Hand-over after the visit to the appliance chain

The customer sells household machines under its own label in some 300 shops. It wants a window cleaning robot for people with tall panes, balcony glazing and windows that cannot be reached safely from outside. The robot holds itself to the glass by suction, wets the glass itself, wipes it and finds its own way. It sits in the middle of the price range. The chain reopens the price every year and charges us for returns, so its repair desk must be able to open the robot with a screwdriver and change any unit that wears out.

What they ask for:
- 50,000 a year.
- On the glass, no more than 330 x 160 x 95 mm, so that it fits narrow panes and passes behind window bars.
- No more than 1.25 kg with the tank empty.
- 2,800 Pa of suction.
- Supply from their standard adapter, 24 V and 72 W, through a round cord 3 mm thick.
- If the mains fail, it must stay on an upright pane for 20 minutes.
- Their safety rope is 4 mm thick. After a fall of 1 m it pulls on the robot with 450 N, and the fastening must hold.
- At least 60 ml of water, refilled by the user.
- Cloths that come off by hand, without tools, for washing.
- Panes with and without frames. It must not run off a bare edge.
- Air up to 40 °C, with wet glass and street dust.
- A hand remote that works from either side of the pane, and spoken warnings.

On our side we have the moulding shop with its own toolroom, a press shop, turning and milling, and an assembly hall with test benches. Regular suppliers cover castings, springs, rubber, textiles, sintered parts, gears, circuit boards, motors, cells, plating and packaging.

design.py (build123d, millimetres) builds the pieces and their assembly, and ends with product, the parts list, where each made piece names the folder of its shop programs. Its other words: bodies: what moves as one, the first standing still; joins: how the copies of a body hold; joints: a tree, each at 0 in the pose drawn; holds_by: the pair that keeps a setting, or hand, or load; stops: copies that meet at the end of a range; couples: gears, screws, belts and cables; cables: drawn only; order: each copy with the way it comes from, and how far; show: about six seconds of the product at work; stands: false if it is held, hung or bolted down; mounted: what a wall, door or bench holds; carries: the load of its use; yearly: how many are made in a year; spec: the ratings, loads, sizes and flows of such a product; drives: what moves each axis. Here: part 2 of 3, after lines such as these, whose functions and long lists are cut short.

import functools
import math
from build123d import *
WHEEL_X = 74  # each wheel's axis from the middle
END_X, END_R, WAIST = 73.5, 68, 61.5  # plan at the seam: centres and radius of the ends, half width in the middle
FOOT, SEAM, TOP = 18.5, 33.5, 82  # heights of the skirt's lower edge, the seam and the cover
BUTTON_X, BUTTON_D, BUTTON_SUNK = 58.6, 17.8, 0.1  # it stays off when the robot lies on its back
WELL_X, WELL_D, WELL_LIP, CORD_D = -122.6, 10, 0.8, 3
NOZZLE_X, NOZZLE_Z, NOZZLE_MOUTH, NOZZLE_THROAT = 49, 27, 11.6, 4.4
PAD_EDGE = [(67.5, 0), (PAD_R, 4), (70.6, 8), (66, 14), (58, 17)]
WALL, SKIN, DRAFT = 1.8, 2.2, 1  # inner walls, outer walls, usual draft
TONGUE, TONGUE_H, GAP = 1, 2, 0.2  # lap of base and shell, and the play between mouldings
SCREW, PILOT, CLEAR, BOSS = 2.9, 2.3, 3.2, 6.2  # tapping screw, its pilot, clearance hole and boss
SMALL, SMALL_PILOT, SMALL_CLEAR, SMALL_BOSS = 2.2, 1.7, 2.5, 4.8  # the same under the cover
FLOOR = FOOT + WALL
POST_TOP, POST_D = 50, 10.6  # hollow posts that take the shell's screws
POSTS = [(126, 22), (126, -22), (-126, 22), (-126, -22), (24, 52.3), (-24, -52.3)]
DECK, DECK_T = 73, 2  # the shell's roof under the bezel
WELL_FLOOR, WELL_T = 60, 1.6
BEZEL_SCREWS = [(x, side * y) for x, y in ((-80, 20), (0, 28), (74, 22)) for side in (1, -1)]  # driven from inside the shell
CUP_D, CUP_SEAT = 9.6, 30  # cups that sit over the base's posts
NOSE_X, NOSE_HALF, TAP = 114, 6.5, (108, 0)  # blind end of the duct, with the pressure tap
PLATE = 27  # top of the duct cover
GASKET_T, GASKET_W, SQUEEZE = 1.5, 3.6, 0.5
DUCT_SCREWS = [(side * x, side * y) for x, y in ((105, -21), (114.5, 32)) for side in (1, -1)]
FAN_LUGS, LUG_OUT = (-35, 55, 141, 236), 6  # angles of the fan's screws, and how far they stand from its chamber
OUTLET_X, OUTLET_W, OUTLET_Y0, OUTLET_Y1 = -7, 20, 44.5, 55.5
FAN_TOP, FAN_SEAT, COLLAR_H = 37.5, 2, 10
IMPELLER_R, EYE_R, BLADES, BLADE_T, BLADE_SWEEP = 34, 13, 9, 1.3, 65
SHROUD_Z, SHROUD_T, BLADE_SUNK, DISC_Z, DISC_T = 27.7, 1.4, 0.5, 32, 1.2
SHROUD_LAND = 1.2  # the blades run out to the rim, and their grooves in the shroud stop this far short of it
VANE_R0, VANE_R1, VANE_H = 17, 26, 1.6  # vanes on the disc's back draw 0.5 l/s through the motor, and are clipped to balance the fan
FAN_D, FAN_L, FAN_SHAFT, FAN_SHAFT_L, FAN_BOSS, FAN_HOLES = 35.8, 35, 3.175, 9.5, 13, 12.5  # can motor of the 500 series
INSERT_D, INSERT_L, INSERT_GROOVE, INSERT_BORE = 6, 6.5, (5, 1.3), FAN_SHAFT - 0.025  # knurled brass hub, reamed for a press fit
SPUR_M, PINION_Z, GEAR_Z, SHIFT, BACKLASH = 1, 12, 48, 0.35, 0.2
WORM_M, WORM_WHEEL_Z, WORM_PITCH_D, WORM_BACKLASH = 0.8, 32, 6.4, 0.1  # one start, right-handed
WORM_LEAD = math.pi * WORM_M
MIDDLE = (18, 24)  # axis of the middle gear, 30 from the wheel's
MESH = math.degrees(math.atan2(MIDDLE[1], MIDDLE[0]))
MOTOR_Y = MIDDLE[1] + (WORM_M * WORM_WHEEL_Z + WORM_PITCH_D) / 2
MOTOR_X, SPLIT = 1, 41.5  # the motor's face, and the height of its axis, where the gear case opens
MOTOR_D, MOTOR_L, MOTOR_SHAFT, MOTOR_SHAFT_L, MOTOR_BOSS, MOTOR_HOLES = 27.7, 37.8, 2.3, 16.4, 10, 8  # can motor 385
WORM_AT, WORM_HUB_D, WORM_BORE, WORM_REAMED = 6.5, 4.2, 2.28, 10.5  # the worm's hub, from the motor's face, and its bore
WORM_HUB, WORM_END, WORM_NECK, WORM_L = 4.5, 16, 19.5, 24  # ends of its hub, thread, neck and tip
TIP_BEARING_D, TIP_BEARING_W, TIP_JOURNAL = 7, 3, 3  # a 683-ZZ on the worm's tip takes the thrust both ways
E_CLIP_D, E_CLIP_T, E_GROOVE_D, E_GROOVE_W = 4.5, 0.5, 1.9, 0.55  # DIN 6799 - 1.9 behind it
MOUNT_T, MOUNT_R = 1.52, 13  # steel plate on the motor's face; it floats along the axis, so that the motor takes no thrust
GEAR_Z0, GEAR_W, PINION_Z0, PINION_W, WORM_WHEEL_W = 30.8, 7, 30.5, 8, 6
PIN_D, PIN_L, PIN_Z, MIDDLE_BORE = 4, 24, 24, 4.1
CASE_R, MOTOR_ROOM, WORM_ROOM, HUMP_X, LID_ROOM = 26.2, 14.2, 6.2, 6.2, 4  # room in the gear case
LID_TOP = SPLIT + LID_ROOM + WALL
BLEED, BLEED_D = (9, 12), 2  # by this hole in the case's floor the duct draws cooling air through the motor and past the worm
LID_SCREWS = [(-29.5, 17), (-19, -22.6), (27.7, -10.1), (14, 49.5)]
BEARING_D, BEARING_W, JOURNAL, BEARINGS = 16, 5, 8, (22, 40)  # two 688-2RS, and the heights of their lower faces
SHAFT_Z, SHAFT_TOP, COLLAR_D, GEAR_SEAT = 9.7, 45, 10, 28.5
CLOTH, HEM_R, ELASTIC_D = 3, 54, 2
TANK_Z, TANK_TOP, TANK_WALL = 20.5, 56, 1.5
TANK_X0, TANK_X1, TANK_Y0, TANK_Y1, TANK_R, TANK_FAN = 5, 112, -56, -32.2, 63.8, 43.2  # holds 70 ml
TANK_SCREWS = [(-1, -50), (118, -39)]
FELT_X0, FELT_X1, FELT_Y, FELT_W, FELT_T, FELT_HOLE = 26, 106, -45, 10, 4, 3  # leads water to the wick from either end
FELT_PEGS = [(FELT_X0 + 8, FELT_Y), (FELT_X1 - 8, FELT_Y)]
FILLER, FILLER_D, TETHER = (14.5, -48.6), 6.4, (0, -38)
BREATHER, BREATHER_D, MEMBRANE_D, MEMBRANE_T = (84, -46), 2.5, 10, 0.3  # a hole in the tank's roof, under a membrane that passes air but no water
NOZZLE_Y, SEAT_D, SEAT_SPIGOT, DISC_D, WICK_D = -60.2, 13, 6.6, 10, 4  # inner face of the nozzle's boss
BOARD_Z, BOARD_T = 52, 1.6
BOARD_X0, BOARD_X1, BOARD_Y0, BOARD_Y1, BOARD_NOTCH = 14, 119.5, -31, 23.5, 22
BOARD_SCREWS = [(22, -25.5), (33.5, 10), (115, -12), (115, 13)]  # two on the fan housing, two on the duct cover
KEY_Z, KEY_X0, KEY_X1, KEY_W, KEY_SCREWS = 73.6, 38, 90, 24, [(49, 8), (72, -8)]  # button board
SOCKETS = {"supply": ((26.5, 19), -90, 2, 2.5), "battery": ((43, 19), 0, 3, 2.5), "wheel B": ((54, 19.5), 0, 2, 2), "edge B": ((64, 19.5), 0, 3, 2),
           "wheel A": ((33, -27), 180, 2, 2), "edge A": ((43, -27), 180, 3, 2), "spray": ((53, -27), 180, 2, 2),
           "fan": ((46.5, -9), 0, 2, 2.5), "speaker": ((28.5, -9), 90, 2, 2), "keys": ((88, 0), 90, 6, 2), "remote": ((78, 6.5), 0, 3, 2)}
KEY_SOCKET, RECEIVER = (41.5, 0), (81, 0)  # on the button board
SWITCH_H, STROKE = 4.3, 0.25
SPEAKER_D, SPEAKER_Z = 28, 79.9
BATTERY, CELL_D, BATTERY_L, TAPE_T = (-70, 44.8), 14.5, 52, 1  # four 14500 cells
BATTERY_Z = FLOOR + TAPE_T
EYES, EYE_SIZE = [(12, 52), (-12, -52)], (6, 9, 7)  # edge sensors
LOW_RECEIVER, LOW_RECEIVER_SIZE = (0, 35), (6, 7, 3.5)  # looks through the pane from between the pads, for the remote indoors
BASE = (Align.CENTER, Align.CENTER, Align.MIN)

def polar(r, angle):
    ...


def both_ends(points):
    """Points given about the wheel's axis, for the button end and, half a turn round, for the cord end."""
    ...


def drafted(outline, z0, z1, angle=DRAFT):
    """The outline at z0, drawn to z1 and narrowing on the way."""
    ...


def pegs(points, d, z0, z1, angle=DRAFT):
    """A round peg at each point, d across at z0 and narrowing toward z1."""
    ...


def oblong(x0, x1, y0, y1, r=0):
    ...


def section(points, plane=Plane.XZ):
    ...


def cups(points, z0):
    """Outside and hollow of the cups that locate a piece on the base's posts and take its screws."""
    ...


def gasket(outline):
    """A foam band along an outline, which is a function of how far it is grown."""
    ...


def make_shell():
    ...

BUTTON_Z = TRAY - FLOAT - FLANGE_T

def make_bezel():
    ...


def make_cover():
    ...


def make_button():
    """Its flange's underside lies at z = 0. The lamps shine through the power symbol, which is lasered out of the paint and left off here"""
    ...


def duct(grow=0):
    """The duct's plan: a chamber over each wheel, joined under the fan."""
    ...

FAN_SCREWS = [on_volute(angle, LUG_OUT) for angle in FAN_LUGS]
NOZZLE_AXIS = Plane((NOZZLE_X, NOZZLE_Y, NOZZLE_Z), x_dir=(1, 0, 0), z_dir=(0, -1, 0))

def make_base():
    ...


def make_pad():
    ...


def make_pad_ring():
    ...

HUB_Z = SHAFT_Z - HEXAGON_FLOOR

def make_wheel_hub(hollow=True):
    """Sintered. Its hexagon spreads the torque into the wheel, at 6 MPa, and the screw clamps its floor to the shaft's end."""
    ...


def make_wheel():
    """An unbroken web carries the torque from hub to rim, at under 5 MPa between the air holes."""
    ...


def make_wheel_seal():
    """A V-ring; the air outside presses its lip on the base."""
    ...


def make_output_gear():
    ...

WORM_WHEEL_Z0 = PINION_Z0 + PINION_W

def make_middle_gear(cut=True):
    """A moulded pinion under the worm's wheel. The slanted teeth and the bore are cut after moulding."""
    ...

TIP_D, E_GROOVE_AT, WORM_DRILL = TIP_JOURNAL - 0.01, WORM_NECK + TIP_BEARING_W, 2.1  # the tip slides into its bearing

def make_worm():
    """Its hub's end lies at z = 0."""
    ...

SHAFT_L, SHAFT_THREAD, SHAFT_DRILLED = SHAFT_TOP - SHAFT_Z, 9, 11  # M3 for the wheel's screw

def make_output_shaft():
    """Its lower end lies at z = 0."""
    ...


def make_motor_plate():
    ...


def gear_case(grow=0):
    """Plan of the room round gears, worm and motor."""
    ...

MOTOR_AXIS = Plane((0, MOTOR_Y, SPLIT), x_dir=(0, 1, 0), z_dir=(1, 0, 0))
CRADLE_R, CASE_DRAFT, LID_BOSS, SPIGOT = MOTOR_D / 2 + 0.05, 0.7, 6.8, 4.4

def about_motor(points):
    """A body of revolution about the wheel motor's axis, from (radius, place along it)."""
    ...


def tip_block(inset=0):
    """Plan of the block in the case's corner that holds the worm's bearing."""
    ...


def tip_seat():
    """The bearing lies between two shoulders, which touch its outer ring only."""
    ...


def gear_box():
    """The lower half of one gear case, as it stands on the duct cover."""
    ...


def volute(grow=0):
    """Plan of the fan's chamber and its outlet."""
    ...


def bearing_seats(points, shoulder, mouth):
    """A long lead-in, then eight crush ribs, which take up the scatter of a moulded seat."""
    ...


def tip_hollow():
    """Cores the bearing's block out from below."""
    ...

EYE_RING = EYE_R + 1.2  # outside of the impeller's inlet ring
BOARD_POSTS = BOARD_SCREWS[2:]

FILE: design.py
@functools.cache
def make_duct_cover():
    under, drives = PLATE - WALL, [Location((side * WHEEL_X, 0, 0), 90 - 90 * side) for side in (1, -1)]
    wheels, pins = both_ends([(0, 0)]), both_ends([MIDDLE])
    outside, hollow = cups(DUCT_SCREWS, under)
    with BuildPart() as cover:
        with BuildSketch(Plane.XY.offset(under)):
            Rectangle(2 * WHEEL_X, 2 * CASE_R + 4.6)
            add(volute(WALL / 2 + GASKET_W / 2))
            with Locations(*drives):
                add(gear_case(WALL + 0.5))
                add(oblong(0, NOSE_X - WHEEL_X + 5.5, -CASE_R, DUCT_SCREWS[2][1] + 5.2, 5))
                with Locations(*LID_SCREWS):
                    Circle(LID_BOSS / 2 + 0.5)
            with Locations(*FAN_SCREWS):
                Circle(CUP_D / 2)
            with Locations(*FAN_SCREWS):
                Circle(BOSS / 2 + 0.1, mode=Mode.SUBTRACT)
            Circle(EYE_RING + 0.5, mode=Mode.SUBTRACT)
            add(oblong(OUTLET_X - OUTLET_W / 2 + 1, OUTLET_X + OUTLET_W / 2 - 1, OUTLET_Y0, OUTLET_Y1 - 1, 2), mode=Mode.SUBTRACT)
        extrude(amount=WALL)
        with Locations(*drives):
            add(gear_box())
            add(tip_hollow(), mode=Mode.SUBTRACT)
        add(outside)
        add(hollow, mode=Mode.SUBTRACT)
        add(pegs(wheels, BEARING_D + 2 * WALL, under, BEARINGS[0] - 1.4))
        add(bearing_seats(wheels, BEARINGS[0], PLATE), mode=Mode.SUBTRACT)
        add(pegs(wheels, BEARING_D - 3, FOOT, PLATE, 0), mode=Mode.SUBTRACT)
        add(pegs(pins, PIN_D + 3, under, PIN_Z - 1.4, 0))
        add(pegs(pins, PIN_D - 0.06, PIN_Z, PINION_Z0, -0.6), mode=Mode.SUBTRACT)  # grips the pin at its foot
        add(pegs(pins, PIN_D + 0.7, PINION_Z0 - 0.1, PINION_Z0 - 0.5, 45), mode=Mode.SUBTRACT)
        add(pegs(BOARD_POSTS, BOSS + 0.6, PLATE, BOARD_Z, CASE_DRAFT))
        add(pegs(BOARD_POSTS, 3.8, under, BOARD_Z - 9, CASE_DRAFT), mode=Mode.SUBTRACT)
        add(pegs(BOARD_POSTS, PILOT + 0.1, BOARD_Z, BOARD_Z - 9, 0.5), mode=Mode.SUBTRACT)
        add(pegs([TAP], 3.4, PLATE, PLATE + 6))  # nipple for the pressure tube
        add(pegs([TAP], 1.4, under, PLATE + 6, 0.5), mode=Mode.SUBTRACT)
        add(pegs(both_ends([BLEED]), BLEED_D, PLATE, under, 0), mode=Mode.SUBTRACT)
    return cover.part


@functools.cache
def make_gear_lid():
    ceiling, hump, worm_end = SPLIT + LID_ROOM, CRADLE_R + 0.05, MOTOR_X + WORM_AT + WORM_END + 0.5
    with BuildPart() as room:
        extrude(Pos(0, 0, SPLIT) * oblong(-40, 40, -40, 60), LID_ROOM)
        add(about_motor([(hump, -40), (hump, HUMP_X - 0.3), (WORM_ROOM - 0.3, HUMP_X + 0.2), (WORM_ROOM - 0.3, worm_end), (1, worm_end + 0.5)]))
        add(drafted(gear_case(), SPLIT, TOP - 20, CASE_DRAFT), mode=Mode.INTERSECT)
        add(drafted(oblong(MOTOR_X + MOUNT_T + GAP, HUMP_X + 1, MOTOR_Y - 0.8, MOTOR_Y + 0.8), SPLIT + hump + 1, SPLIT + 9), mode=Mode.SUBTRACT)  # stop for the motor's plate
        add(drafted(tip_block(), ceiling, SPLIT, CASE_DRAFT), mode=Mode.SUBTRACT)
    with BuildPart() as lid:
        extrude(Pos(0, 0, SPLIT) * oblong(-40, 40, -40, 60), LID_TOP - SPLIT)
        add(about_motor([(hump + WALL, -40), (hump + WALL, HUMP_X + 1.4), (WORM_ROOM + 1.5, HUMP_X + 2), (WORM_ROOM + 1.5, worm_end + 1.6), (1, worm_end + 3)]))
        add(drafted(gear_case(WALL), SPLIT, TOP - 20, CASE_DRAFT), mode=Mode.INTERSECT)
        add(pegs(LID_SCREWS, LID_BOSS, SPLIT, LID_TOP))
        add(room.part, mode=Mode.SUBTRACT)
        add(about_motor([(CRADLE_R, -MOTOR_L), (CRADLE_R, -CASE_R + 1)]), mode=Mode.SUBTRACT)
        add(tip_seat(), mode=Mode.SUBTRACT)
        add(pegs(LID_SCREWS, SPIGOT + 0.2, SPLIT, SPLIT + 1.4, 0), mode=Mode.SUBTRACT)
        add(pegs(LID_SCREWS, CLEAR + 0.1, LID_TOP, SPLIT, 0.5), mode=Mode.SUBTRACT)
        add(pegs([(0, 0)], BEARING_D + 2 * WALL, ceiling, BEARINGS[1]))
        add(bearing_seats([(0, 0)], BEARINGS[1] + BEARING_W, BEARINGS[1]), mode=Mode.SUBTRACT)
        add(pegs([(0, 0)], BEARING_D - 3, BEARINGS[1], ceiling + 0.2, 0), mode=Mode.SUBTRACT)
        low = WORM_WHEEL_Z0 + WORM_WHEEL_W + 0.2
        add(pegs([MIDDLE], PIN_D + 3.2, low, PIN_Z + PIN_L + 1.6, 0.7))
        add(pegs([MIDDLE], PIN_D - 0.04, low, PIN_Z + PIN_L + 0.2, 0), mode=Mode.SUBTRACT)
        add(pegs([MIDDLE], PIN_D + 0.8, low, low + 0.4, 45), mode=Mode.SUBTRACT)
    return lid.part


# ================================================================ fan
def make_duct_gasket():
    return gasket(duct)


def make_fan_gasket():
    return gasket(lambda grow: volute(WALL / 2 + grow))


FAN_RIM = PLATE + GASKET_T - SQUEEZE
FAN_FACE_SCREWS = [(0, FAN_HOLES), (0, -FAN_HOLES)]


def motor_vents(d, grow=0):
    """The four cooling slots of a can motor"""
    with BuildSketch() as slots:
        with PolarLocations(0.28 * d, 4, 45):
            SlotOverall(0.2 * d + 2 * grow, 1.8 + 2 * grow, rotation=90)
    return slots.sketch


@functools.cache
def make_fan_housing():
    outside, hollow = cups(FAN_SCREWS, FAN_RIM)
    seat = FAN_TOP - FAN_SEAT
    with BuildPart() as housing:
        add(drafted(volute(WALL), FAN_RIM, FAN_TOP))
        fillet(housing.edges().group_by(Axis.Z)[-1], 2.5)
        add(outside)
        with Locations(*[Location((*at, 0), angle) for at, angle in zip(FAN_SCREWS, FAN_LUGS)]):
            add(drafted(oblong(-LUG_OUT + 0.5, 0, -3.4, 3.4), FAN_RIM, CUP_SEAT + WALL))
        add(hollow, mode=Mode.SUBTRACT)
        add(drafted(volute(), FAN_RIM, FAN_TOP - WALL), mode=Mode.SUBTRACT)
        add(pegs([(0, 0)], FAN_D, FAN_TOP - WALL, seat, 0))
        add(pegs([(0, 0)], FAN_D + 3.6, FAN_TOP, FAN_TOP + COLLAR_H))
        add(pegs([(0, 0)], FAN_D + 0.6, FAN_TOP + COLLAR_H, FAN_TOP), mode=Mode.SUBTRACT)
        add(pegs([(0, 0)], FAN_BOSS + 0.1, seat, FAN_TOP, 0), mode=Mode.SUBTRACT)
        extrude(Pos(0, 0, seat) * motor_vents(FAN_D, 0.7), FAN_SEAT, mode=Mode.SUBTRACT)
        add(pegs(FAN_FACE_SCREWS, 3.4, seat, FAN_TOP, 0), mode=Mode.SUBTRACT)
        add(pegs(BOARD_SCREWS[:2], BOSS + 0.2, FAN_TOP, BOARD_Z, CASE_DRAFT))
        add(pegs(BOARD_SCREWS[:2], PILOT + 0.15, BOARD_Z, FAN_TOP + 0.5, 0.5), mode=Mode.SUBTRACT)
    return housing.part


def blades(thickness):
    """Curved back against the turn, which is anticlockwise from above."""
    r0, r1 = EYE_R + 2.4, IMPELLER_R - 0.7
    with BuildSketch() as outline:
        with PolarLocations(0, BLADES):
            SlotArc(Edge.make_three_point_arc(polar(r0, 0), polar(0.56 * r0 + 0.44 * r1, -0.56 * BLADE_SWEEP), polar(r1, -BLADE_SWEEP)), thickness)
    return outline.sketch


def shroud_rim():
    """The unbroken ring round the shroud's grooves; the blades' tips lie on it."""
    inside, top = IMPELLER_R - SHROUD_LAND, SHROUD_Z + SHROUD_T
    with BuildPart() as rim:
        revolve(section([(inside, SHROUD_Z), (IMPELLER_R, SHROUD_Z), (IMPELLER_R, top), (inside, top)]), Axis.Z)
    return rim.part


IMPELLER_TOP = DISC_Z + DISC_T
IMPELLER_HUB_Z = IMPELLER_TOP - INSERT_L
GATE_D = 2.6
IMPELLER_GATES = [polar(INSERT_D / 2 + 1.8, angle) for angle in (0, 120, 240)]  # three pips, evenly spaced, so that it fills in balance
INSERT_DEEP = IMPELLER_TOP - FAN_TOP + FAN_SHAFT_L  # the shaft's end meets the bore's floor, which sets the impeller's height


def make_impeller_hub(bore=INSERT_BORE):
    """Its lower end lies at z = 0. The knurl on both lands is not drawn"""
    r, (groove, wide) = INSERT_D / 2, INSERT_GROOVE
    low, high = (INSERT_L - wide) / 2, (INSERT_L + wide) / 2
    with BuildPart() as hub:
        revolve(section([(0, 0), (r, 0), (r, low), (groove / 2, low), (groove / 2, high), (r, high), (r, INSERT_L), (0, INSERT_L)]), Axis.Z)
        if bore:
            revolve(section([(0, INSERT_L - INSERT_DEEP), (bore / 2, INSERT_L - INSERT_DEEP), (bore / 2, INSERT_L - 0.3), (bore / 2 + 0.3, INSERT_L), (0, INSERT_L)]), Axis.Z, mode=Mode.SUBTRACT)
    return hub.part


def make_impeller():
    with BuildPart() as impeller:
        boss = INSERT_D / 2 + 2
        revolve(section([(0, IMPELLER_HUB_Z), (boss, IMPELLER_HUB_Z), (boss + 0.1, DISC_Z - 0.8), (boss + 1.2, DISC_Z), (IMPELLER_R, DISC_Z), (IMPELLER_R, IMPELLER_TOP), (0, IMPELLER_TOP)]), Axis.Z)
        add(drafted(blades(BLADE_T), DISC_Z, SHROUD_Z + SHROUD_T - BLADE_SUNK, 0.7))
        add(shroud_rim(), mode=Mode.SUBTRACT)
        with PolarLocations(0, BLADES):
            add(drafted(oblong(VANE_R0, VANE_R1, -0.55, 0.55, 0.4), IMPELLER_TOP, IMPELLER_TOP + VANE_H))
        add(pegs(IMPELLER_GATES, GATE_D, IMPELLER_TOP, IMPELLER_TOP + VANE_H))
        add(Pos(0, 0, IMPELLER_HUB_Z) * make_impeller_hub(0), mode=Mode.SUBTRACT)
    return impeller.part


def make_shroud():
    """The blades' edges are welded into its grooves."""
    top, ring = SHROUD_Z + SHROUD_T, PLATE - 1.5
    with BuildPart() as shroud:
        revolve(section([(EYE_R, ring), (EYE_RING, ring), (EYE_RING, SHROUD_Z), (IMPELLER_R, SHROUD_Z), (IMPELLER_R, top), (EYE_R + 0.9, top), (EYE_R, top - 0.9)]), Axis.Z)
        extrude(Pos(0, 0, top) * blades(BLADE_T), -BLADE_SUNK, mode=Mode.SUBTRACT)
        add(shroud_rim())
    return shroud.part


# ================================================================ spray
def tank_plan(grow=0):
    on_end = lambda x: (x, -math.sqrt(TANK_R**2 - (x - END_X) ** 2))
    on_fan = lambda x: (x, -math.sqrt(TANK_FAN**2 - x * x))
    step, fan_end = NOZZLE_X + SEAT_D / 2 + 3, math.sqrt(TANK_FAN**2 - TANK_Y1**2)
    with BuildSketch() as outline:
        with BuildLine():
            Polyline(on_fan(TANK_X0), (TANK_X0, TANK_Y0), (step, TANK_Y0), on_end(step + 4))
            ThreePointArc(on_end(step + 4), on_end(END_X + 10), on_end(TANK_X1))
            Polyline(on_end(TANK_X1), (TANK_X1, TANK_Y1), (fan_end, TANK_Y1))
            ThreePointArc((fan_end, TANK_Y1), on_fan(fan_end / 2), on_fan(TANK_X0))
        make_face()
        fillet(outline.vertices(), 3.2)
        if grow:
            offset(amount=grow)
    return outline.sketch


TANK_SEAM = TANK_Z + TANK_WALL


def make_tank():
    with BuildPart() as room:
        add(drafted(tank_plan(-TANK_WALL), TANK_SEAM, TANK_TOP - TANK_WALL, CASE_DRAFT))
        fillet(room.edges().group_by(Axis.Z)[-1], 0.8)
    with BuildPart() as tank:
        add(drafted(tank_plan(), TANK_SEAM, TANK_TOP, CASE_DRAFT))
        fillet(tank.edges().group_by(Axis.Z)[-1], 2.3)
        add(room.part, mode=Mode.SUBTRACT)
        add(NOZZLE_AXIS * pegs([(0, 0)], SEAT_SPIGOT, 0, -8, 0), mode=Mode.SUBTRACT)
        add(pegs([BREATHER], BREATHER_D, TANK_TOP - TANK_WALL, TANK_TOP, 0), mode=Mode.SUBTRACT)
    return tank.part


def make_tank_floor():
    outside, hollow = cups(TANK_SCREWS, TANK_Z)
    with BuildPart() as floor:
        with BuildSketch(Plane.XY.offset(TANK_Z)):
            add(tank_plan())
            for (x, y), inward in zip(TANK_SCREWS, (1, -1)):
                with Locations((x + inward * 4, y)):
                    Rectangle(8, CUP_D - 2)
        extrude(amount=TANK_WALL)
        extrude(Pos(0, 0, TANK_SEAM) * (tank_plan(-TANK_WALL - GAP) - tank_plan(-TANK_WALL - GAP - 1)), 1)  # lip that locates the tank for welding
        add(pegs(FELT_PEGS, FELT_HOLE + 0.4, TANK_SEAM, TANK_SEAM + FELT_T + 1))
        add(outside)
        add(hollow, mode=Mode.SUBTRACT)
        add(pegs([FILLER], FILLER_D + 2 * TANK_WALL, TANK_Z, FOOT, 0))
        add(pegs([FILLER], FILLER_D, FOOT, TANK_SEAM, 0.7), mode=Mode.SUBTRACT)
    return floor.part


def make_tank_felt():
    with BuildPart() as felt:
        with BuildSketch():
            add(oblong(FELT_X0, FELT_X1, FELT_Y - FELT_W / 2, FELT_Y + FELT_W / 2, 3))
            with Locations(*FELT_PEGS):
                Circle(FELT_HOLE / 2, mode=Mode.SUBTRACT)
        extrude(amount=FELT_T)
    return felt.part


STRAP_T = 1.5
PULL_W, PULL_T, PULL_H, PULL_OUT = 10, 2.2, 8, 4  # the plug is pulled by a tab on its head, which reaches toward the middle, between the pads
STRAP_TURN = math.degrees(math.atan2(TETHER[1] - FILLER[1], TETHER[0] - FILLER[0]))


def make_fill_plug():
    """A hollow stopper with a bead, on a strap that is buttoned into the base. The base's underside lies at z = 0."""
    far = math.dist(FILLER, TETHER)
    tab = lambda grow: Rot(0, 0, 180 - STRAP_TURN) * oblong(PULL_OUT - PULL_W / 2 - grow, PULL_OUT + PULL_W / 2 + grow, -PULL_T / 2 - grow, PULL_T / 2 + grow, 1 + grow)
    with BuildPart() as plug:
        with BuildSketch():
            Circle(FILLER_D / 2 + 2.6)
            with Locations((far / 2, 0)):
                SlotCenterToCenter(far, 5)
            add(tab(1.6))
        extrude(amount=-STRAP_T)
        add(drafted(tab(0), -STRAP_T, -STRAP_T - PULL_H))
        r, neck = FILLER_D / 2 + 0.25, TANK_SEAM - FOOT
        revolve(section([(0, 0), (r, 0), (r, neck + 0.1), (r + 0.2, neck + 0.4), (r - 0.6, neck + 1.8), (r - 1.5, neck + 1.8), (r - 1.6, 0.2), (0, 0.2)]), Axis.Z)
        with Locations((far, 0, 0)):
            Cylinder(1.5, WALL, align=BASE)
        add(pegs([(far, 0)], 4.2, WALL, WALL + 2.4, 22))
    return plug.part


SEAT_L = TANK_Y0 - NOZZLE_Y  # between the nozzle's boss and the tank
DISC_AT, DISC_THICK = 1.3, 0.6  # the atomiser's face behind the seat's front
DISC_NIP, LEAD_WAY = 0.1, 0.85  # the groove squeezes its rim on both faces and all round; the leads leave in front of it
WICK_L = TANK_Y1 - TANK_WALL - NOZZLE_Y - DISC_AT - DISC_THICK + 0.4  # the far wall presses it on the atomiser


def make_nozzle_seat():
    """Holds the atomiser by its rim, and plugs into the tank. Its front lies at z = 0."""
    back, spigot, wick = -SEAT_L - 0.3, SEAT_SPIGOT / 2 + 0.3, WICK_D / 2 - 0.15
    dry, wet, rim = -DISC_AT - DISC_NIP, -DISC_AT - DISC_THICK + DISC_NIP, DISC_D / 2 - 1.5 * DISC_NIP
    with BuildPart() as seat:
        revolve(section([(3.6, 0.2), (SEAT_D / 2, 0.2), (SEAT_D / 2, back), (spigot, back), (spigot, back - 2), (spigot - 0.5, back - 2.8), (wick, back - 2.8), (wick, wet),
                         (rim, wet), (rim, dry), (3.6, dry)]), Axis.Z)
        extrude(Pos(0, 0, -LEAD_WAY) * oblong(-0.9, 0.9, 0, SEAT_D), SEAT_L, mode=Mode.SUBTRACT)
    return seat.part


# ================================================================ boards
def make_main_board():
    with BuildPart() as board:
        with BuildSketch() as outline:
            add(oblong(BOARD_X0, BOARD_X1, BOARD_Y0, BOARD_Y1, 3))
            Circle(BOARD_NOTCH, mode=Mode.SUBTRACT)
            with Locations(*BOARD_SCREWS):
                Circle(CLEAR / 2, mode=Mode.SUBTRACT)
        extrude(amount=BOARD_T)
    return board.part


def make_button_board():
    with BuildPart() as board:
        with BuildSketch():
            add(oblong(KEY_X0, KEY_X1, -KEY_W / 2, KEY_W / 2, 2))
            with Locations(*KEY_SCREWS):
                Circle(SMALL_CLEAR / 2, mode=Mode.SUBTRACT)
        extrude(amount=BOARD_T)
    return board.part


# ================================================================ bought parts
def make_pan_screw(d, length, head, high, point):
    with BuildPart() as screw:
        tip = (0.1 * d, -length) if point else (0.39 * d, -length)
        revolve(section([(0, -length), tip, (d / 2, -length + (0.8 if point else 0.12) * d), (d / 2, 0), (head / 2, 0), (head / 2, 0.5 * high), (0.32 * head, high), (0, high)]), Axis.Z)
        with Locations((0, 0, high)), PolarLocations(0, 2, 0, 180):
            Box(0.5 * head, 0.13 * head, high, mode=Mode.SUBTRACT)
    return screw.part


def tapping_screw(d, length):
    return make_pan_screw(d, length, 1.9 * d, 0.83 * d, True)


def make_button_screw():
    with BuildPart() as screw:  # ISO 7380 M3 x 5
        revolve(section([(0, -5), (1.15, -5), (1.5, -4.65), (1.5, 0), (2.85, 0), (2.85, 0.25), (2.6, 0.65), (1.15, 1.65), (0, 1.65)]), Axis.Z)
        with BuildSketch(Plane.XY.offset(1.65)):
            RegularPolygon(1, 6, major_radius=False)
        extrude(amount=-1.05, mode=Mode.SUBTRACT)
    return screw.part


def make_bearing_ring(outer, bore=JOURNAL, d=BEARING_D, w=BEARING_W):
    r0, r3 = bore / 2, d / 2
    r1, r2 = r0 + 0.325 * (r3 - r0), r3 - 0.25 * (r3 - r0)
    with BuildPart() as ring:
        points = [(r1 + 0.05, 0.3), (r2, 0.3), (r2, 0), (r3, 0), (r3, w), (r2, w), (r2, w - 0.3), (r1 + 0.05, w - 0.3)] if outer else [(r0, 0), (r1, 0), (r1, w), (r0, w)]
        revolve(section(points), Axis.Z)
    return ring.part


def make_e_clip():
    """It opens toward +x."""
    with BuildPart() as clip:
        with BuildSketch():
            Circle(E_CLIP_D / 2)
            Circle(E_GROOVE_D / 2, mode=Mode.SUBTRACT)
            Rectangle(E_CLIP_D, 0.85 * E_GROOVE_D, align=(Align.MIN, Align.CENTER), mode=Mode.SUBTRACT)
        extrude(amount=E_CLIP_T)
    return clip.part


def make_elastic():
    """As it lies, stretched, along the hem's edge; sewn on, it is 220 long."""
    z = PAD_EDGE[-1][1] - CLOTH + ELASTIC_D / 2
    with BuildPart() as cord, Locations((0, 0, z)):
        Torus(HEM_R + CLOTH - math.sqrt(CLOTH * ELASTIC_D * 2), ELASTIC_D / 2)
    return cord.part


def make_gear_pin():
    with BuildPart() as pin:
        Cylinder(PIN_D / 2, PIN_L, align=BASE)
        chamfer(pin.edges().filter_by(GeomType.CIRCLE), 0.4)
    return pin.part


TAB_AT = 0.33  # a can motor's terminals, as a share of its diameter from the axis


def make_can_motor(d, length, shaft, boss, holes, thread, tabs, vented=False):
    """The face lies at z = 0 and the can under it; screws and terminals lie along x.

    In a vented one, air passes between the poles from the end cap's slots to those in the face; that way is drawn straight"""
    with BuildPart() as motor:
        add(pegs([(0, 0)], d, 0, 5.5 - length, 0))
        fillet(motor.edges().group_by(Axis.Z)[-1], 0.9)
        add(pegs([(0, 0)], d - 1, 5.5 - length, -length, 0))
        add(pegs([(0, 0)], boss, 0, 2, 0))
        add(pegs([(0, 0)], 10, -length, -length - tabs / 2, 0))
        add(pegs([(0, 0)], shaft + 0.04, 2, -3, 0), mode=Mode.SUBTRACT)
        add(pegs([(holes, 0), (-holes, 0)], thread, 0, -1.5 * thread, 0), mode=Mode.SUBTRACT)
        with Locations((0, 0, -length - tabs / 2)), GridLocations(2 * TAB_AT * d, 0, 2, 1):
            Box(0.4, 2.8, tabs)
        extrude(Pos(0, 0, -length) * motor_vents(d), length if vented else 2, mode=Mode.SUBTRACT)
    return motor.part


def make_motor_shaft(d, length):
    with BuildPart() as shaft:
        add(pegs([(0, 0)], d, -2.9, length, 0))
        chamfer(shaft.edges().group_by(Axis.Z)[-1], 0.2)
    return shaft.part


def make_atomiser():
    with BuildPart() as disc:
        Cylinder(DISC_D / 2, DISC_THICK, align=BASE)
        add(pegs([(0, 0)], 3, DISC_THICK, DISC_THICK + 0.3, 60))  # the dimple of pierced steel
    return disc.part


def make_rod(d, length, bore=0):
    with BuildPart() as rod:
        Cylinder(d / 2, length, align=BASE)
        if bore:
            Cylinder(bore / 2, length, align=BASE, mode=Mode.SUBTRACT)
    return rod.part


def make_battery():
    with BuildPart() as pack:
        with BuildSketch(Plane.YZ):
            RectangleRounded(2 * CELL_D, 2 * CELL_D, CELL_D / 2)
        extrude(amount=BATTERY_L / 2, both=True)
        fillet(pack.faces().filter_by(Axis.X).edges(), 1.5)
    return pack.part


TAPE_L, TAPE_W = BATTERY_L - 6, CELL_D


def make_battery_tape():
    with BuildPart() as tape:
        with BuildSketch():
            RectangleRounded(TAPE_L, TAPE_W, 2)
        extrude(amount=TAPE_T)
    return tape.part


def make_edge_sensor():
    with BuildPart() as sensor:
        Box(*EYE_SIZE, align=BASE)
        add(pegs([(0, 2), (0, -2)], 3, 0, -1.2, 15))
    return sensor.part


def make_low_receiver():
    with BuildPart() as receiver:
        Box(*LOW_RECEIVER_SIZE, align=BASE)
        add(pegs([(0, 0)], 4.4, 0, -WALL, 25))  # lens
    return receiver.part


SENSOR_H, SENSOR_PORT = 4, 6


def make_pressure_sensor():
    with BuildPart() as sensor:
        Box(7, 7, SENSOR_H, align=BASE)
        add(pegs([(0, 0)], 3.2, SENSOR_H, SENSOR_H + SENSOR_PORT, 0))
        add(pegs([(0, 0)], 1.2, SENSOR_H + SENSOR_PORT, 2, 0), mode=Mode.SUBTRACT)
    return sensor.part


def make_speaker():
    """28 x 5; the rim's front lies at z = 0, the terminals at +x."""
    r = SPEAKER_D / 2
    with BuildPart() as speaker:
        revolve(section([(0, -0.9), (4.8, -2), (r - 3, -0.5), (r - 2, -0.6), (r - 2, 0), (r, 0), (r, -1.1), (r - 2.3, -1.1), (r - 2.6, -3.1), (6.75, -3.1), (6.75, -5), (0, -5)]), Axis.Z)
        with Locations((9, 0, -3.4)):
            Box(3.6, 5, 0.6)
    return speaker.part


def make_switch_body():
    with BuildPart() as body:
        Box(6, 6, 3.4, align=BASE)
        add(pegs([(0, 0)], 3.6, 3.4, 2.7 - STROKE, 0), mode=Mode.SUBTRACT)
        with GridLocations(7.4, 4.5, 2, 2):
            Box(1.6, 0.7, 0.3, align=BASE)
    return body.part


def plug_size(ways, pitch):
    """Length, width and height of a JST XH (2.5) or PH (2.0) socket with its plug in."""
    return ((ways - 1) * pitch + 4.9, 5.75, 9.8) if pitch == 2.5 else ((ways - 1) * pitch + 3.9, 4.5, 8)


def make_plug(ways, pitch):
    length, width, high = plug_size(ways, pitch)
    with BuildPart() as plug:
        Box(length, width, high - 2.4, align=BASE)
        Box(length - 1.4, width - 1.4, high, align=BASE)
        with Locations((0, 0, high - 0.8)):
            Box(length - 0.4, width - 1, 0.8, align=BASE)
        with Locations((0, -width / 2, 2.5)):
            Box(1.4, 1.4, high, align=BASE, mode=Mode.SUBTRACT)  # keyway
    return plug.part


def make_lying_plug(length, back, reach, high):
    """A socket whose plug lies on the board, with the lead toward -y."""
    with BuildPart() as plug:
        extrude(oblong(-length / 2, length / 2, 2 - reach, back), high)
        extrude(Pos(0, 0, 0.5) * oblong(0.6 - length / 2, length / 2 - 0.6, -reach, 0), high - 1)
    return plug.part


def make_strain_relief():
    """The head's face lies at z = 0; the tail snaps behind the well's floor."""
    with BuildPart() as bush:
        revolve(section([(CORD_D / 2, -6), (2.5, -6), (3.7, -WELL_T - 0.05), (3.15, -WELL_T - 0.05), (3.15, 0), (4.6, 0), (4.6, 4), (3.8, 5), (CORD_D / 2, 5)]), Axis.Z)
        with Locations((0, 4.85, 0), (0, -4.85, 0)):
            Box(10, 4, 6, align=(Align.CENTER, Align.CENTER, Align.MAX), mode=Mode.SUBTRACT)
    return bush.part


# ================================================================ assembly
DRIVES = [Location((-WHEEL_X, 0, 0), 180), Location((WHEEL_X, 0, 0))]  # A at the cord end, B at the button end
MIDDLE_TURN = MESH + 180 + 180 / PINION_Z  # a gap of the pinion faces the gear's first tooth
TOOTH_X = MIDDLE[0] - WORM_M * WORM_WHEEL_Z / 2 * math.radians((MIDDLE_TURN - 90) % (360 / WORM_WHEEL_Z))  # of the tooth in the worm
WORM_TURN = 180 - 360 * (TOOTH_X - MOTOR_X - WORM_AT - WORM_END) / WORM_LEAD
ON_MOTOR = MOTOR_AXIS.location * Pos(0, 0, MOTOR_X)
ON_FAN = Location((0, 0, FAN_TOP), (180, 0, 90))
OVER = Rot(180, 0, 0)
BOARD_TOP, KEY_TOP = BOARD_Z + BOARD_T, KEY_Z + BOARD_T
TUBE_Z = PLATE + 1


def on_board(name):
    (x, y), turn, _, _ = SOCKETS[name]
    return Location((x, y, BOARD_TOP), turn)


def lead(d, finish, *stops):
    """A cable in the body, through (x, y, z, heading) stops."""
    return {"d": d, "finish": finish, "through": [["body", [round(v, 2) for v in stop[:3]], list(stop[3])] for stop in stops]}


def terminal(name, number):
    """Where a wire comes down into its plug."""
    _, _, ways, pitch = SOCKETS[name]
    return (*(on_board(name) * Pos((number - (ways + 1) / 2) * pitch, 0, plug_size(ways, pitch)[2])).position, DOWN)


def beside(stops, dx=0, dy=0, dz=0):
    return [(x + dx, y + dy, z + dz, way) for x, y, z, way in stops]


def abreast(stops, left):
    """The same way, so far to its left."""
    return [(*(Vector(x, y, z) + Vector(-way[1], way[0]).normalized() * left), way) for x, y, z, way in stops]


def turned_over(start, end, left):
    """A straight run along x with half a twist: the core comes in so far to its left, and leaves as far to its right."""
    x, y, z, way = start
    return [(x + (end[0] - x) * k / 3, y + dy, z + dz, way) for k in range(4) for dy, dz in [polar(left, 60 * k)]]


UP, DOWN, AHEAD, BACK, FAR_SIDE, NEAR_SIDE = (0, 0, 1), (0, 0, -1), (1, 0, 0), (-1, 0, 0), (0, 1, 0), (0, -1, 0)
RED, BLACK, WHITE = "red plastic", "black plastic", "white plastic"


if __name__ == "__main__":
    long_screw, screw, small_screw = tapping_screw(SCREW, 13), tapping_screw(SCREW, 9.5), tapping_screw(SMALL, 6.5)
    wheel_screw, motor_screw, fan_screw = make_pan_screw(3, 10, 5.6, 2.4, False), make_pan_screw(2.5, 4, 5, 2.1, False), make_button_screw()
    pad, ring, wheel, seal, shaft = make_pad(), make_pad_ring(), make_wheel(), make_wheel_seal(), make_output_shaft()
    gear, middle, worm, pin, plate = make_output_gear(), make_middle_gear(), make_worm(), make_gear_pin(), make_motor_plate()
    motor, motor_shaft = make_can_motor(MOTOR_D, MOTOR_L, MOTOR_SHAFT, MOTOR_BOSS, MOTOR_HOLES, 2.5, 5, vented=True), make_motor_shaft(MOTOR_SHAFT, MOTOR_SHAFT_L)
    inner, outer, eye, plug2, plug3 = make_bearing_ring(False), make_bearing_ring(True), make_edge_sensor(), make_plug(2, 2), make_plug(3, 2)
    tip_inner, tip_outer = (make_bearing_ring(side, TIP_JOURNAL, TIP_BEARING_D, TIP_BEARING_W) for side in (False, True))
    hub, elastic, e_clip, xh2 = make_wheel_hub(), make_elastic(), make_e_clip(), make_plug(2, 2.5)
    wheels = [drive * Rot(0, 0, MESH) for drive in DRIVES]
    assembly = Compound(children=[
        Location() * make_base(),  # Base-1
        Location() * make_shell(),  # Shell-1
        Location() * make_bezel(),  # Bezel-1
        Location() * make_cover(),  # Top cover-1
        Location((BUTTON_X, 0, BUTTON_Z)) * make_button(),  # Button-1
        Location((WELL_X, 0, WELL_FLOOR)) * make_strain_relief(),  # Strain relief-1
        *[Location((x, y, POST_TOP - WALL)) * OVER * screw for x, y in POSTS],  # Shell screw

        *[Location((x, y, DECK - DECK_T)) * OVER * small_screw for x, y in BEZEL_SCREWS],  # Bezel screw
        Location() * make_duct_cover(),  # Duct cover-1
        Location((0, 0, PLATE - WALL - GASKET_T)) * make_duct_gasket(),  # Duct gasket-1
        *[Location((x, y, CUP_SEAT + WALL)) * screw for x, y in DUCT_SCREWS + FAN_SCREWS + TANK_SCREWS],  # Base screw
        Location((0, 0, PLATE)) * make_fan_gasket(),  # Fan gasket-1
        Location() * make_fan_housing(),  # Fan housing-1
        ON_FAN * make_can_motor(FAN_D, FAN_L, FAN_SHAFT, FAN_BOSS, FAN_HOLES, 3, 3, vented=True),  # Fan motor-1
        ON_FAN * make_motor_shaft(FAN_SHAFT, FAN_SHAFT_L),  # Fan motor shaft-1
        *[Location((x, y, FAN_TOP - FAN_SEAT)) * OVER * fan_screw for x, y in FAN_FACE_SCREWS],  # Fan screw
        Location() * make_impeller(),  # Impeller-1
        Location((0, 0, IMPELLER_HUB_Z)) * make_impeller_hub(),  # Impeller hub-1
        Location() * make_shroud(),  # Impeller shroud-1
        *[drive * make_gear_lid() for drive in DRIVES],  # Gear lid
        *[drive * Pos(x, y, LID_TOP) * long_screw for drive in DRIVES for x, y in LID_SCREWS],  # Lid screw
        *[drive * ON_MOTOR * motor for drive in DRIVES],  # Wheel motor
        *[drive * ON_MOTOR * motor_shaft for drive in DRIVES],  # Wheel motor shaft
        *[drive * ON_MOTOR * plate for drive in DRIVES],  # Motor plate
        *[drive * ON_MOTOR * Pos(x, 0, MOUNT_T) * motor_screw for drive in DRIVES for x in (MOTOR_HOLES, -MOTOR_HOLES)],  # Motor screw
        *[drive * ON_MOTOR * Location((0, 0, WORM_AT), WORM_TURN) * worm for drive in DRIVES],  # Worm
        *[drive * ON_MOTOR * Pos(0, 0, WORM_AT + WORM_NECK) * tip_outer for drive in DRIVES],  # Worm bearing outer ring
        *[drive * ON_MOTOR * Pos(0, 0, WORM_AT + WORM_NECK) * tip_inner for drive in DRIVES],  # Worm bearing inner ring
        *[drive * ON_MOTOR * Location((0, 0, WORM_AT + E_GROOVE_AT), -90) * e_clip for drive in DRIVES],  # Worm clip
        *[drive * Pos(*MIDDLE, PIN_Z) * pin for drive in DRIVES],  # Gear pin
        *[drive * Location((*MIDDLE, 0), MIDDLE_TURN) * middle for drive in DRIVES],  # Middle gear
        *[drive * Pos(0, 0, z) * outer for drive in DRIVES for z in BEARINGS],  # Bearing outer ring
        *[drive * Pos(0, 0, z) * inner for drive in DRIVES for z in BEARINGS],  # Bearing inner ring
        *[place * gear for place in wheels],  # Output gear
        *[place * Pos(0, 0, SHAFT_Z) * shaft for place in wheels],  # Output shaft
        *[place * wheel for place in wheels],  # Wheel
        *[place * Pos(0, 0, HUB_Z) * hub for place in wheels],  # Wheel hub
        *[place * seal for place in wheels],  # Wheel seal
        *[place * Pos(0, 0, HUB_Z) * OVER * wheel_screw for place in wheels],  # Wheel screw
        *[place * ring for place in wheels],  # Pad ring
        *[place * pad for place in wheels],  # Pad
        *[place * elastic for place in wheels],  # Pad elastic
        Location() * make_tank(),  # Tank-1
        Location((*BREATHER, TANK_TOP)) * make_rod(MEMBRANE_D, MEMBRANE_T),  # Tank vent-1
        Location() * make_tank_floor(),  # Tank floor-1
        Location((0, 0, TANK_SEAM)) * make_tank_felt(),  # Tank felt-1
        Location((*FILLER, FOOT), STRAP_TURN) * make_fill_plug(),  # Fill plug-1
        NOZZLE_AXIS.location * make_nozzle_seat(),  # Nozzle seat-1
        NOZZLE_AXIS.location * Pos(0, 0, -DISC_AT - DISC_THICK) * make_atomiser(),  # Atomiser-1
        NOZZLE_AXIS.location * Pos(0, 0, -DISC_AT - DISC_THICK - WICK_L) * make_rod(WICK_D, WICK_L),  # Wick-1
        Location((0, 0, BOARD_Z)) * make_main_board(),  # Main board-1
        *[Location((x, y, BOARD_TOP)) * screw for x, y in BOARD_SCREWS],  # Board screw
        Location((*TAP, BOARD_Z)) * OVER * make_pressure_sensor(),  # Pressure sensor-1
        Location((*TAP, TUBE_Z)) * make_rod(5, BOARD_Z - SENSOR_H - TUBE_Z, 3),  # Pressure tube-1
        on_board("supply") * xh2,  # Supply plug-1
        on_board("battery") * make_plug(3, 2.5),  # Battery plug-1
        on_board("fan") * xh2,  # Fan plug-1
        on_board("keys") * make_plug(6, 2),  # Key lead plug-1
        *[on_board(name) * plug2 for name in ("wheel A", "wheel B", "spray", "speaker")],  # Small plug
        *[on_board(name) * plug3 for name in ("edge A", "edge B", "remote")],  # Sensor plug
        Location((*BATTERY, FLOOR)) * make_battery_tape(),  # Battery tape-1
        Location((*BATTERY, BATTERY_Z + CELL_D)) * make_battery(),  # Battery-1
        *[Location((x, y, FLOOR)) * eye for x, y in EYES],  # Edge sensor
        Location((*LOW_RECEIVER, FLOOR)) * make_low_receiver(),  # Remote receiver-1
        Location((0, 0, KEY_Z)) * make_button_board(),  # Button board-1
        *[Location((x, y, KEY_TOP)) * small_screw for x, y in KEY_SCREWS],  # Button board screw
        Location((*KEY_SOCKET, KEY_TOP), -90) * make_lying_plug(8, 2, 4.5, 2.9),  # Button board plug-1
        Location((BUTTON_X, 0, KEY_TOP)) * make_switch_body(),  # Switch-1
        Location((BUTTON_X, 0, KEY_TOP + 2.7)) * make_rod(3.5, SWITCH_H - 2.7),  # Switch plunger-1
        Location((0, 0, SPEAKER_Z)) * make_speaker(),  # Speaker-1
    ])

copies = lambda name, *numbers: [f"{name}-{n}" for n in numbers]
upto = lambda name, count: copies(name, *range(1, count + 1))
made = lambda name, material, finish: {name: {"folder": name.lower().replace(" ", "_"), "material": material, "finish": finish}}
tapped = lambda d, pitch, x: [{"male": False, "d": d, "pitch": pitch, "from": [side * x, 0, 0], "to": [side * x, 0, -1.5 * d]} for side in (1, -1)]
plug = lambda name, grams: {"bought": name, "material": "PA6", "finish": WHITE, "grams": grams}
FAN_MOTOR, WHEEL_MOTOR = "brushed DC fan motor 35.8 x 35, vented through face and end cap, 14.8 V 31.5 W, at least 18300 rpm under load", "brushed DC can motor 27.7 x 37.8 with shaft 2.3 x 16.4, vented through face and end cap, 24 V, 9000 rpm"
SWITCH = "surface-mount push switch 6 x 6 x 4.3, 3.5 N, stroke 0.25"
ENDS = [(1, "A", -1), (2, "B", 1)]
SPUR_RATIO = GEAR_Z / PINION_Z
IN_BODY = {
    1: ["Base", "Shell", "Bezel", "Top cover", "Strain relief", "Duct cover", "Duct gasket", "Fan gasket", "Fan housing", "Fan motor", "Tank", "Tank floor", "Tank felt", "Fill plug", "Nozzle seat", "Atomiser",
        "Wick", "Main board", "Pressure sensor", "Pressure tube", "Supply plug", "Battery plug", "Fan plug", "Key lead plug", "Battery tape", "Battery", "Button board", "Button board plug", "Switch", "Speaker",
        "Tank vent", "Remote receiver"],
    2: ["Fan screw", "Gear lid", "Wheel motor", "Motor plate", "Gear pin", "Worm bearing outer ring", "Edge sensor", "Button board screw"], 3: ["Sensor plug"],
    4: ["Motor screw", "Bearing outer ring", "Board screw", "Small plug"], 6: ["Shell screw", "Bezel screw"], 8: ["Lid screw"], 10: ["Base screw"]}
TAB_X, TAB_Y, FAN_TAB = WHEEL_X + MOTOR_X - MOTOR_L - 3.5, TAB_AT * MOTOR_D, TAB_AT * FAN_D
FROM_BATTERY = [(BATTERY[0] + BATTERY_L / 2, BATTERY[1], 44, AHEAD), (-20, 41, 47, (1, -0.3, 0.25)), (12, 31, 60, (1, -0.2, 0.5))]
FROM_WHEEL_A = [(-20, -33, 56, (1, 0.4, 0.4)), (8, -27.5, 62, (1, 0, 0.2))]
FROM_KEYS = [(KEY_SOCKET[0] - 4.5, 0, KEY_TOP + 1.5, BACK), (32.5, 0, 72.5, DOWN), (38, 0, 68, AHEAD)]
FROM_SPEAKER = [(10.8, 0, SPEAKER_Z - 3.5, AHEAD), (22, -6, 75.5, (1, -0.4, -0.3)), (33, -11, 69, (1, -0.6, -0.3))]
# The shell's three leads lie in loops, so that it can lie beside the base while they are plugged in or pulled.
KEY_LOOP = [(53, -5, 65, (1, -0.7, 0)), (70, -14, 64.5, AHEAD), (98, -14, 64.5, AHEAD), (112, 0, 64, FAR_SIDE), (98, 14, 64.5, BACK), (68, 15, 64.5, BACK), (60.5, 7.5, 64.5, NEAR_SIDE), (68, 0, 65, AHEAD)]
SPEAKER_LOOP = [(56, -19, 66.5, AHEAD), (96, -19.5, 65, AHEAD), (100, -23.5, 64.5, NEAR_SIDE), (96, -27.5, 64.5, BACK), (66, -24, 64, BACK), (42, -21, 64.5, (-1, 0.2, 0)), (32, -13, 66, (-1, 1.2, 0))]
CORD_LOOP = [(-80, 24, 54, (1, 0, 0.1)), (-53, 22, 55, AHEAD), (-34, 3, 55, NEAR_SIDE), (-53, -16, 56, BACK), (-72, 3, 58, FAR_SIDE), (-53, 22, 60, AHEAD), (-20, 23, 60, AHEAD)]
CORD_END = (8, 23, 63, (1, -0.1, 0.25))
FROM_NOZZLE = [(NOZZLE_X, NOZZLE_Y + DISC_AT - 0.3, NOZZLE_Z + 2.4, (0, -0.8, 1)), *[(NOZZLE_X, NOZZLE_Y + LEAD_WAY / 2, z, UP) for z in (NOZZLE_Z + 3.7, SEAM + 1)],
               (NOZZLE_X, -58, 52, UP), (NOZZLE_X, -52.5, 57.2, (0, 1, 0.1)), (50, -41, 58.5, (0.1, 1, 0.4))]
FROM_LOW_RECEIVER = [(LOW_RECEIVER[0] + LOW_RECEIVER_SIZE[0] / 2, LOW_RECEIVER[1], FLOOR + 2.3, AHEAD), (14, 40.5, 22.8, (1, 1, 0)), (20, 47.5, 31, UP), (21, 45, 47, (0.2, -0.4, 1)), (31, 35.5, 61, (1, -0.4, 0.4)),
                     (57, 27.5, 67.5, (1, -0.4, 0.05)), (73, 12, 68, (1, -1.1, 0))]

product = {
    "name": "Twin-pad window cleaning robot",
    "yearly": 50000,
    "pieces": {
        **made("Base", "PC/ABS", BLACK), **made("Shell", "ABS", WHITE), **made("Bezel", "ABS", BLACK), **made("Top cover", "ABS", WHITE), **made("Button", "ABS", "black paint"),
        **made("Duct cover", "ABS", BLACK), **made("Gear lid", "ABS", BLACK), **made("Fan housing", "ABS", BLACK),
        **made("Duct gasket", "foam", "dark grey foam"), **made("Fan gasket", "foam", "dark grey foam"), **made("Battery tape", "foam", "dark grey foam"),
        **made("Impeller", "PA6-GF30", "grey plastic"), **made("Impeller shroud", "PA6-GF30", "grey plastic"), **made("Impeller hub", "brass C360", "brass"),
        **made("Motor plate", "galvanised steel DX51D", "zinc steel"), **made("Worm", "brass C360", "brass"),
        **made("Middle gear", "acetal (POM)", WHITE), **made("Output gear", "PA6", "#e8e0c8 plastic"),
        "Output shaft": {"folder": "output_shaft", "material": "stainless steel 303", "finish": "stainless steel",
                         "threads": [{"male": False, "d": 3, "pitch": 0.5, "from": [0, 0, 0], "to": [0, 0, SHAFT_THREAD]}]},
        **made("Wheel", "ABS", BLACK), **made("Wheel hub", "sintered steel", "blackened steel"), **made("Wheel seal", "silicone", "grey rubber"),
        **made("Pad ring", "ABS", BLACK), **made("Pad", "fabric", "#4a4a4a fabric"),
        **made("Tank", "ABS", "#dfe6ea plastic"), **made("Tank floor", "ABS", "#dfe6ea plastic"), **made("Tank felt", "felt", "white felt"),
        **made("Fill plug", "silicone", "black rubber"), **made("Nozzle seat", "silicone", "black rubber"),
        **made("Main board", "FR4", "green"), **made("Button board", "FR4", "green"),
        "Fan motor": {"bought": FAN_MOTOR, "material": "steel", "finish": "zinc steel", "grams": 110, "threads": tapped(3, 0.5, FAN_HOLES)},
        "Fan motor shaft": {"bought": FAN_MOTOR, "material": "steel", "finish": "steel", "grams": 1},
        "Wheel motor": {"bought": WHEEL_MOTOR, "material": "steel", "finish": "zinc steel", "grams": 75, "threads": tapped(2.5, 0.45, MOTOR_HOLES)},
        "Wheel motor shaft": {"bought": WHEEL_MOTOR, "material": "steel", "finish": "steel", "grams": 0.8},
        "Bearing outer ring": {"bought": "BEARING 688"}, "Bearing inner ring": {"bought": "BEARING 688"}, "Gear pin": {"bought": "ISO2338 4x24"},
        "Worm bearing outer ring": {"bought": "BEARING 683"}, "Worm bearing inner ring": {"bought": "BEARING 683"}, "Worm clip": {"bought": "DIN6799 1.9"},
        "Shell screw": {"bought": "TAPPING 2.9x9.5"}, "Base screw": {"bought": "TAPPING 2.9x9.5"}, "Board screw": {"bought": "TAPPING 2.9x9.5"}, "Lid screw": {"bought": "TAPPING 2.9x13"},
        "Bezel screw": {"bought": "TAPPING 2.2x6.5"}, "Button board screw": {"bought": "TAPPING 2.2x6.5"},
        # These three come with a locking patch on the thread, which is not drawn
        "Fan screw": {"bought": "ISO7380 M3x5"}, "Motor screw": {"bought": "ISO7045 M2.5x4"}, "Wheel screw": {"bought": "ISO7045 M3x10"},
        "Strain relief": {"bought": "strain relief bushing, hole 6.4 x 5.8, round cord 3", "material": "PA6", "finish": BLACK, "grams": 0.4},
        "Atomiser": {"bought": "ultrasonic atomiser disc 10 mm, 160 kHz, 1.5 W", "material": "stainless steel 316", "finish": "dark grey steel", "grams": 0.3},
        "Tank vent": {"bought": "self-adhesive vent 10 mm, ePTFE membrane on a polyester backing", "material": "PET", "finish": WHITE, "grams": 0.02},
        "Pad elastic": {"bought": "round elastic cord 2 mm, 220 long", "material": "rubber", "finish": "#4a4a4a fabric", "grams": 0.7},
        "Wick": {"bought": "cotton wick 4 mm", "material": "felt", "finish": "white felt", "grams": 0.1},
        "Pressure sensor": {"bought": "pressure sensor XGZP6859D, -10 kPa, 3.3 V", "material": "PA6", "finish": BLACK, "grams": 0.5},
        "Pressure tube": {"bought": "silicone tube 3 x 5", "material": "silicone", "finish": "white rubber", "grams": 0.3},
        "Edge sensor": {"bought": "modulated reflective infrared sensor 6 x 9 x 7, 3.3 V, with lead", "material": "PC", "finish": BLACK, "grams": 0.8},
        "Remote receiver": {"bought": "infrared remote receiver 6 x 7 x 3.5, 38 kHz, 3.3 V, with lead", "material": "PC", "finish": BLACK, "grams": 0.5},
        "Battery": {"bought": "lithium-ion battery pack 4 x 14500, 14.8 V 500 mAh, with protection and balancing board and thermistor", "material": "PVC", "finish": "#1450c8 plastic", "grams": 80},
        "Speaker": {"bought": "voice loudspeaker 28 mm, 8 ohm, 0.5 W", "material": "steel", "finish": "dark grey steel", "grams": 5.5},
        "Switch": {"bought": SWITCH, "material": "PA6", "finish": BLACK, "grams": 0.25}, "Switch plunger": {"bought": SWITCH, "material": "acetal (POM)", "finish": "grey plastic", "grams": 0.03},
        "Supply plug": plug("JST XH connector, 2 ways, keyed", 0.4), "Battery plug": plug("JST XH connector, 3 ways, keyed", 0.6), "Fan plug": plug("JST XH connector, 2 ways, keyed", 0.4),
        "Small plug": plug("JST PH connector, 2 ways, keyed", 0.2), "Sensor plug": plug("JST PH connector, 3 ways, keyed", 0.3), "Key lead plug": plug("JST PH connector, 6 ways, keyed", 0.6),
        "Button board plug": plug("JST SH connector, 6 ways, side entry, keyed", 0.2),
    },
    "bodies": {
        **{f"wheel {end}": [f"{name}-{n}" for name in ("Pad", "Pad elastic", "Pad ring", "Wheel", "Wheel hub", "Wheel seal", "Wheel screw", "Output shaft", "Output gear")]
           + copies("Bearing inner ring", 2 * n - 1, 2 * n) for n, end, _ in ENDS},
        "body": [copy for count, names in IN_BODY.items() for name in names for copy in upto(name, count)],
        **{f"middle gear {end}": [f"Middle gear-{n}"] for n, end, _ in ENDS},
        **{f"rotor {end}": [f"Wheel motor shaft-{n}", f"Worm-{n}", f"Worm bearing inner ring-{n}", f"Worm clip-{n}"] for n, end, _ in ENDS},
        "fan": ["Fan motor shaft-1", "Impeller hub-1", "Impeller-1", "Impeller shroud-1"],
        "button": ["Button-1", "Switch plunger-1"],
    },
    "joins": [
        ["Top cover-1", "Bezel-1", "glue"], ["Speaker-1", "Top cover-1", "glue"], ["Strain relief-1", "Shell-1", "snap"], ["Tank vent-1", "Tank-1", "glue"], ["Remote receiver-1", "Base-1", "glue"],
        ["Duct gasket-1", "Duct cover-1", "glue"], ["Fan gasket-1", "Duct cover-1", "glue"], ["Battery tape-1", "Base-1", "glue"],
        ["Impeller hub-1", "Fan motor shaft-1", "press"], ["Impeller-1", "Impeller hub-1", "overmould"],
        ["Impeller shroud-1", "Impeller-1", "weld"], ["Tank-1", "Tank floor-1", "weld"],  # ultrasonic; the ridges that melt away in it are not drawn
        ["Fill plug-1", "Tank floor-1", "press"], ["Nozzle seat-1", "Tank-1", "press"], ["Wick-1", "Nozzle seat-1", "press"], ["Tank felt-1", "Tank floor-1", "press"],
        ["Pressure tube-1", "Duct cover-1", "press"], ["Pressure tube-1", "Pressure sensor-1", "press"], ["Switch-1", "Button board-1", "solder"], ["Button board plug-1", "Button board-1", "solder"],
        *[[name, "Main board-1", "solder"] for name in ["Pressure sensor-1", "Supply plug-1", "Battery plug-1", "Fan plug-1", "Key lead plug-1", *upto("Small plug", 4), *upto("Sensor plug", 3)]],
        *[join for n, _, _ in ENDS for join in (
            [f"Worm-{n}", f"Wheel motor shaft-{n}", "press"], [f"Wheel seal-{n}", f"Wheel-{n}", "press"], [f"Pad ring-{n}", f"Wheel-{n}", "snap"], [f"Edge sensor-{n}", "Base-1", "glue"],
            [f"Wheel-{n}", f"Wheel hub-{n}", "overmould"], [f"Pad elastic-{n}", f"Pad-{n}", "sew"], [f"Worm clip-{n}", f"Worm-{n}", "snap"],
            [f"Bearing outer ring-{2 * n - 1}", "Duct cover-1", "press"], [f"Bearing outer ring-{2 * n}", f"Gear lid-{n}", "press"], [f"Gear pin-{n}", "Duct cover-1", "press"], [f"Gear pin-{n}", f"Gear lid-{n}", "press"])],
    ],
    # It walks by turning about one pad, which grips the glass, while the other spins and wipes; then they change roles.
    "joints": [
        {"name": "wheel A", "type": "hinge", "on": "wheel A", "moves": "body", "at": [-WHEEL_X, 0, BEARINGS[0]], "axis": [0, 0, -1]},
        {"name": "wheel B", "type": "hinge", "on": "body", "moves": "wheel B", "at": [WHEEL_X, 0, BEARINGS[0]], "axis": [0, 0, 1]},
        *[joint for n, end, side in ENDS for joint in (
            {"name": f"middle gear {end}", "type": "hinge", "on": "body", "moves": f"middle gear {end}", "at": [side * (WHEEL_X + MIDDLE[0]), side * MIDDLE[1], SPLIT], "axis": [0, 0, 1]},
            {"name": f"rotor {end}", "type": "hinge", "on": "body", "moves": f"rotor {end}", "at": [side * (WHEEL_X + MOTOR_X), side * MOTOR_Y, SPLIT], "axis": [side, 0, 0]})],
        {"name": "fan", "type": "hinge", "on": "body", "moves": "fan", "at": [0, 0, FAN_TOP], "axis": [0, 0, 1]},
        {"name": "button", "type": "slide", "on": "body", "moves": "button", "at": [BUTTON_X, 0, TOP], "axis": [0, 0, -1], "range": [0, STROKE], "holds_by": ["Switch plunger-1", "Switch-1"]},
    ],
    "stops": [{"joint": "button", "at": STROKE, "between": ["Switch plunger-1", "Switch-1"]}],  # its own spring and stop bring the plunger back to 0
    "couples": [couple for n, end, _ in ENDS for couple in (
        {"follows": f"middle gear {end}", "drive": f"wheel {end}", "ratio": -SPUR_RATIO, "between": [f"Middle gear-{n}", f"Output gear-{n}"]},
        {"follows": f"rotor {end}", "drive": f"middle gear {end}", "ratio": WORM_WHEEL_Z, "between": [f"Worm-{n}", f"Middle gear-{n}"]})],
    # A wheel motor gives 15 mN m at 0.68 A and 6200 rpm, and 23 at the driver's limit of 1 A. 128 to 1, and 55% efficient with the worm's 7 degree lead, greased: 70 rpm free, 48 at the rated torque.
    "drives": [
        *[{"joint": f"wheel {end}", "by": [f"Wheel motor-{n}", f"Wheel motor shaft-{n}"], "rated": 1.05, "peak": 1.6, "speed": 420} for n, end, _ in ENDS],
        {"joint": "fan", "by": ["Fan motor-1", "Fan motor shaft-1"], "rated": 0.011, "peak": 0.03, "speed": 109800},
    ],
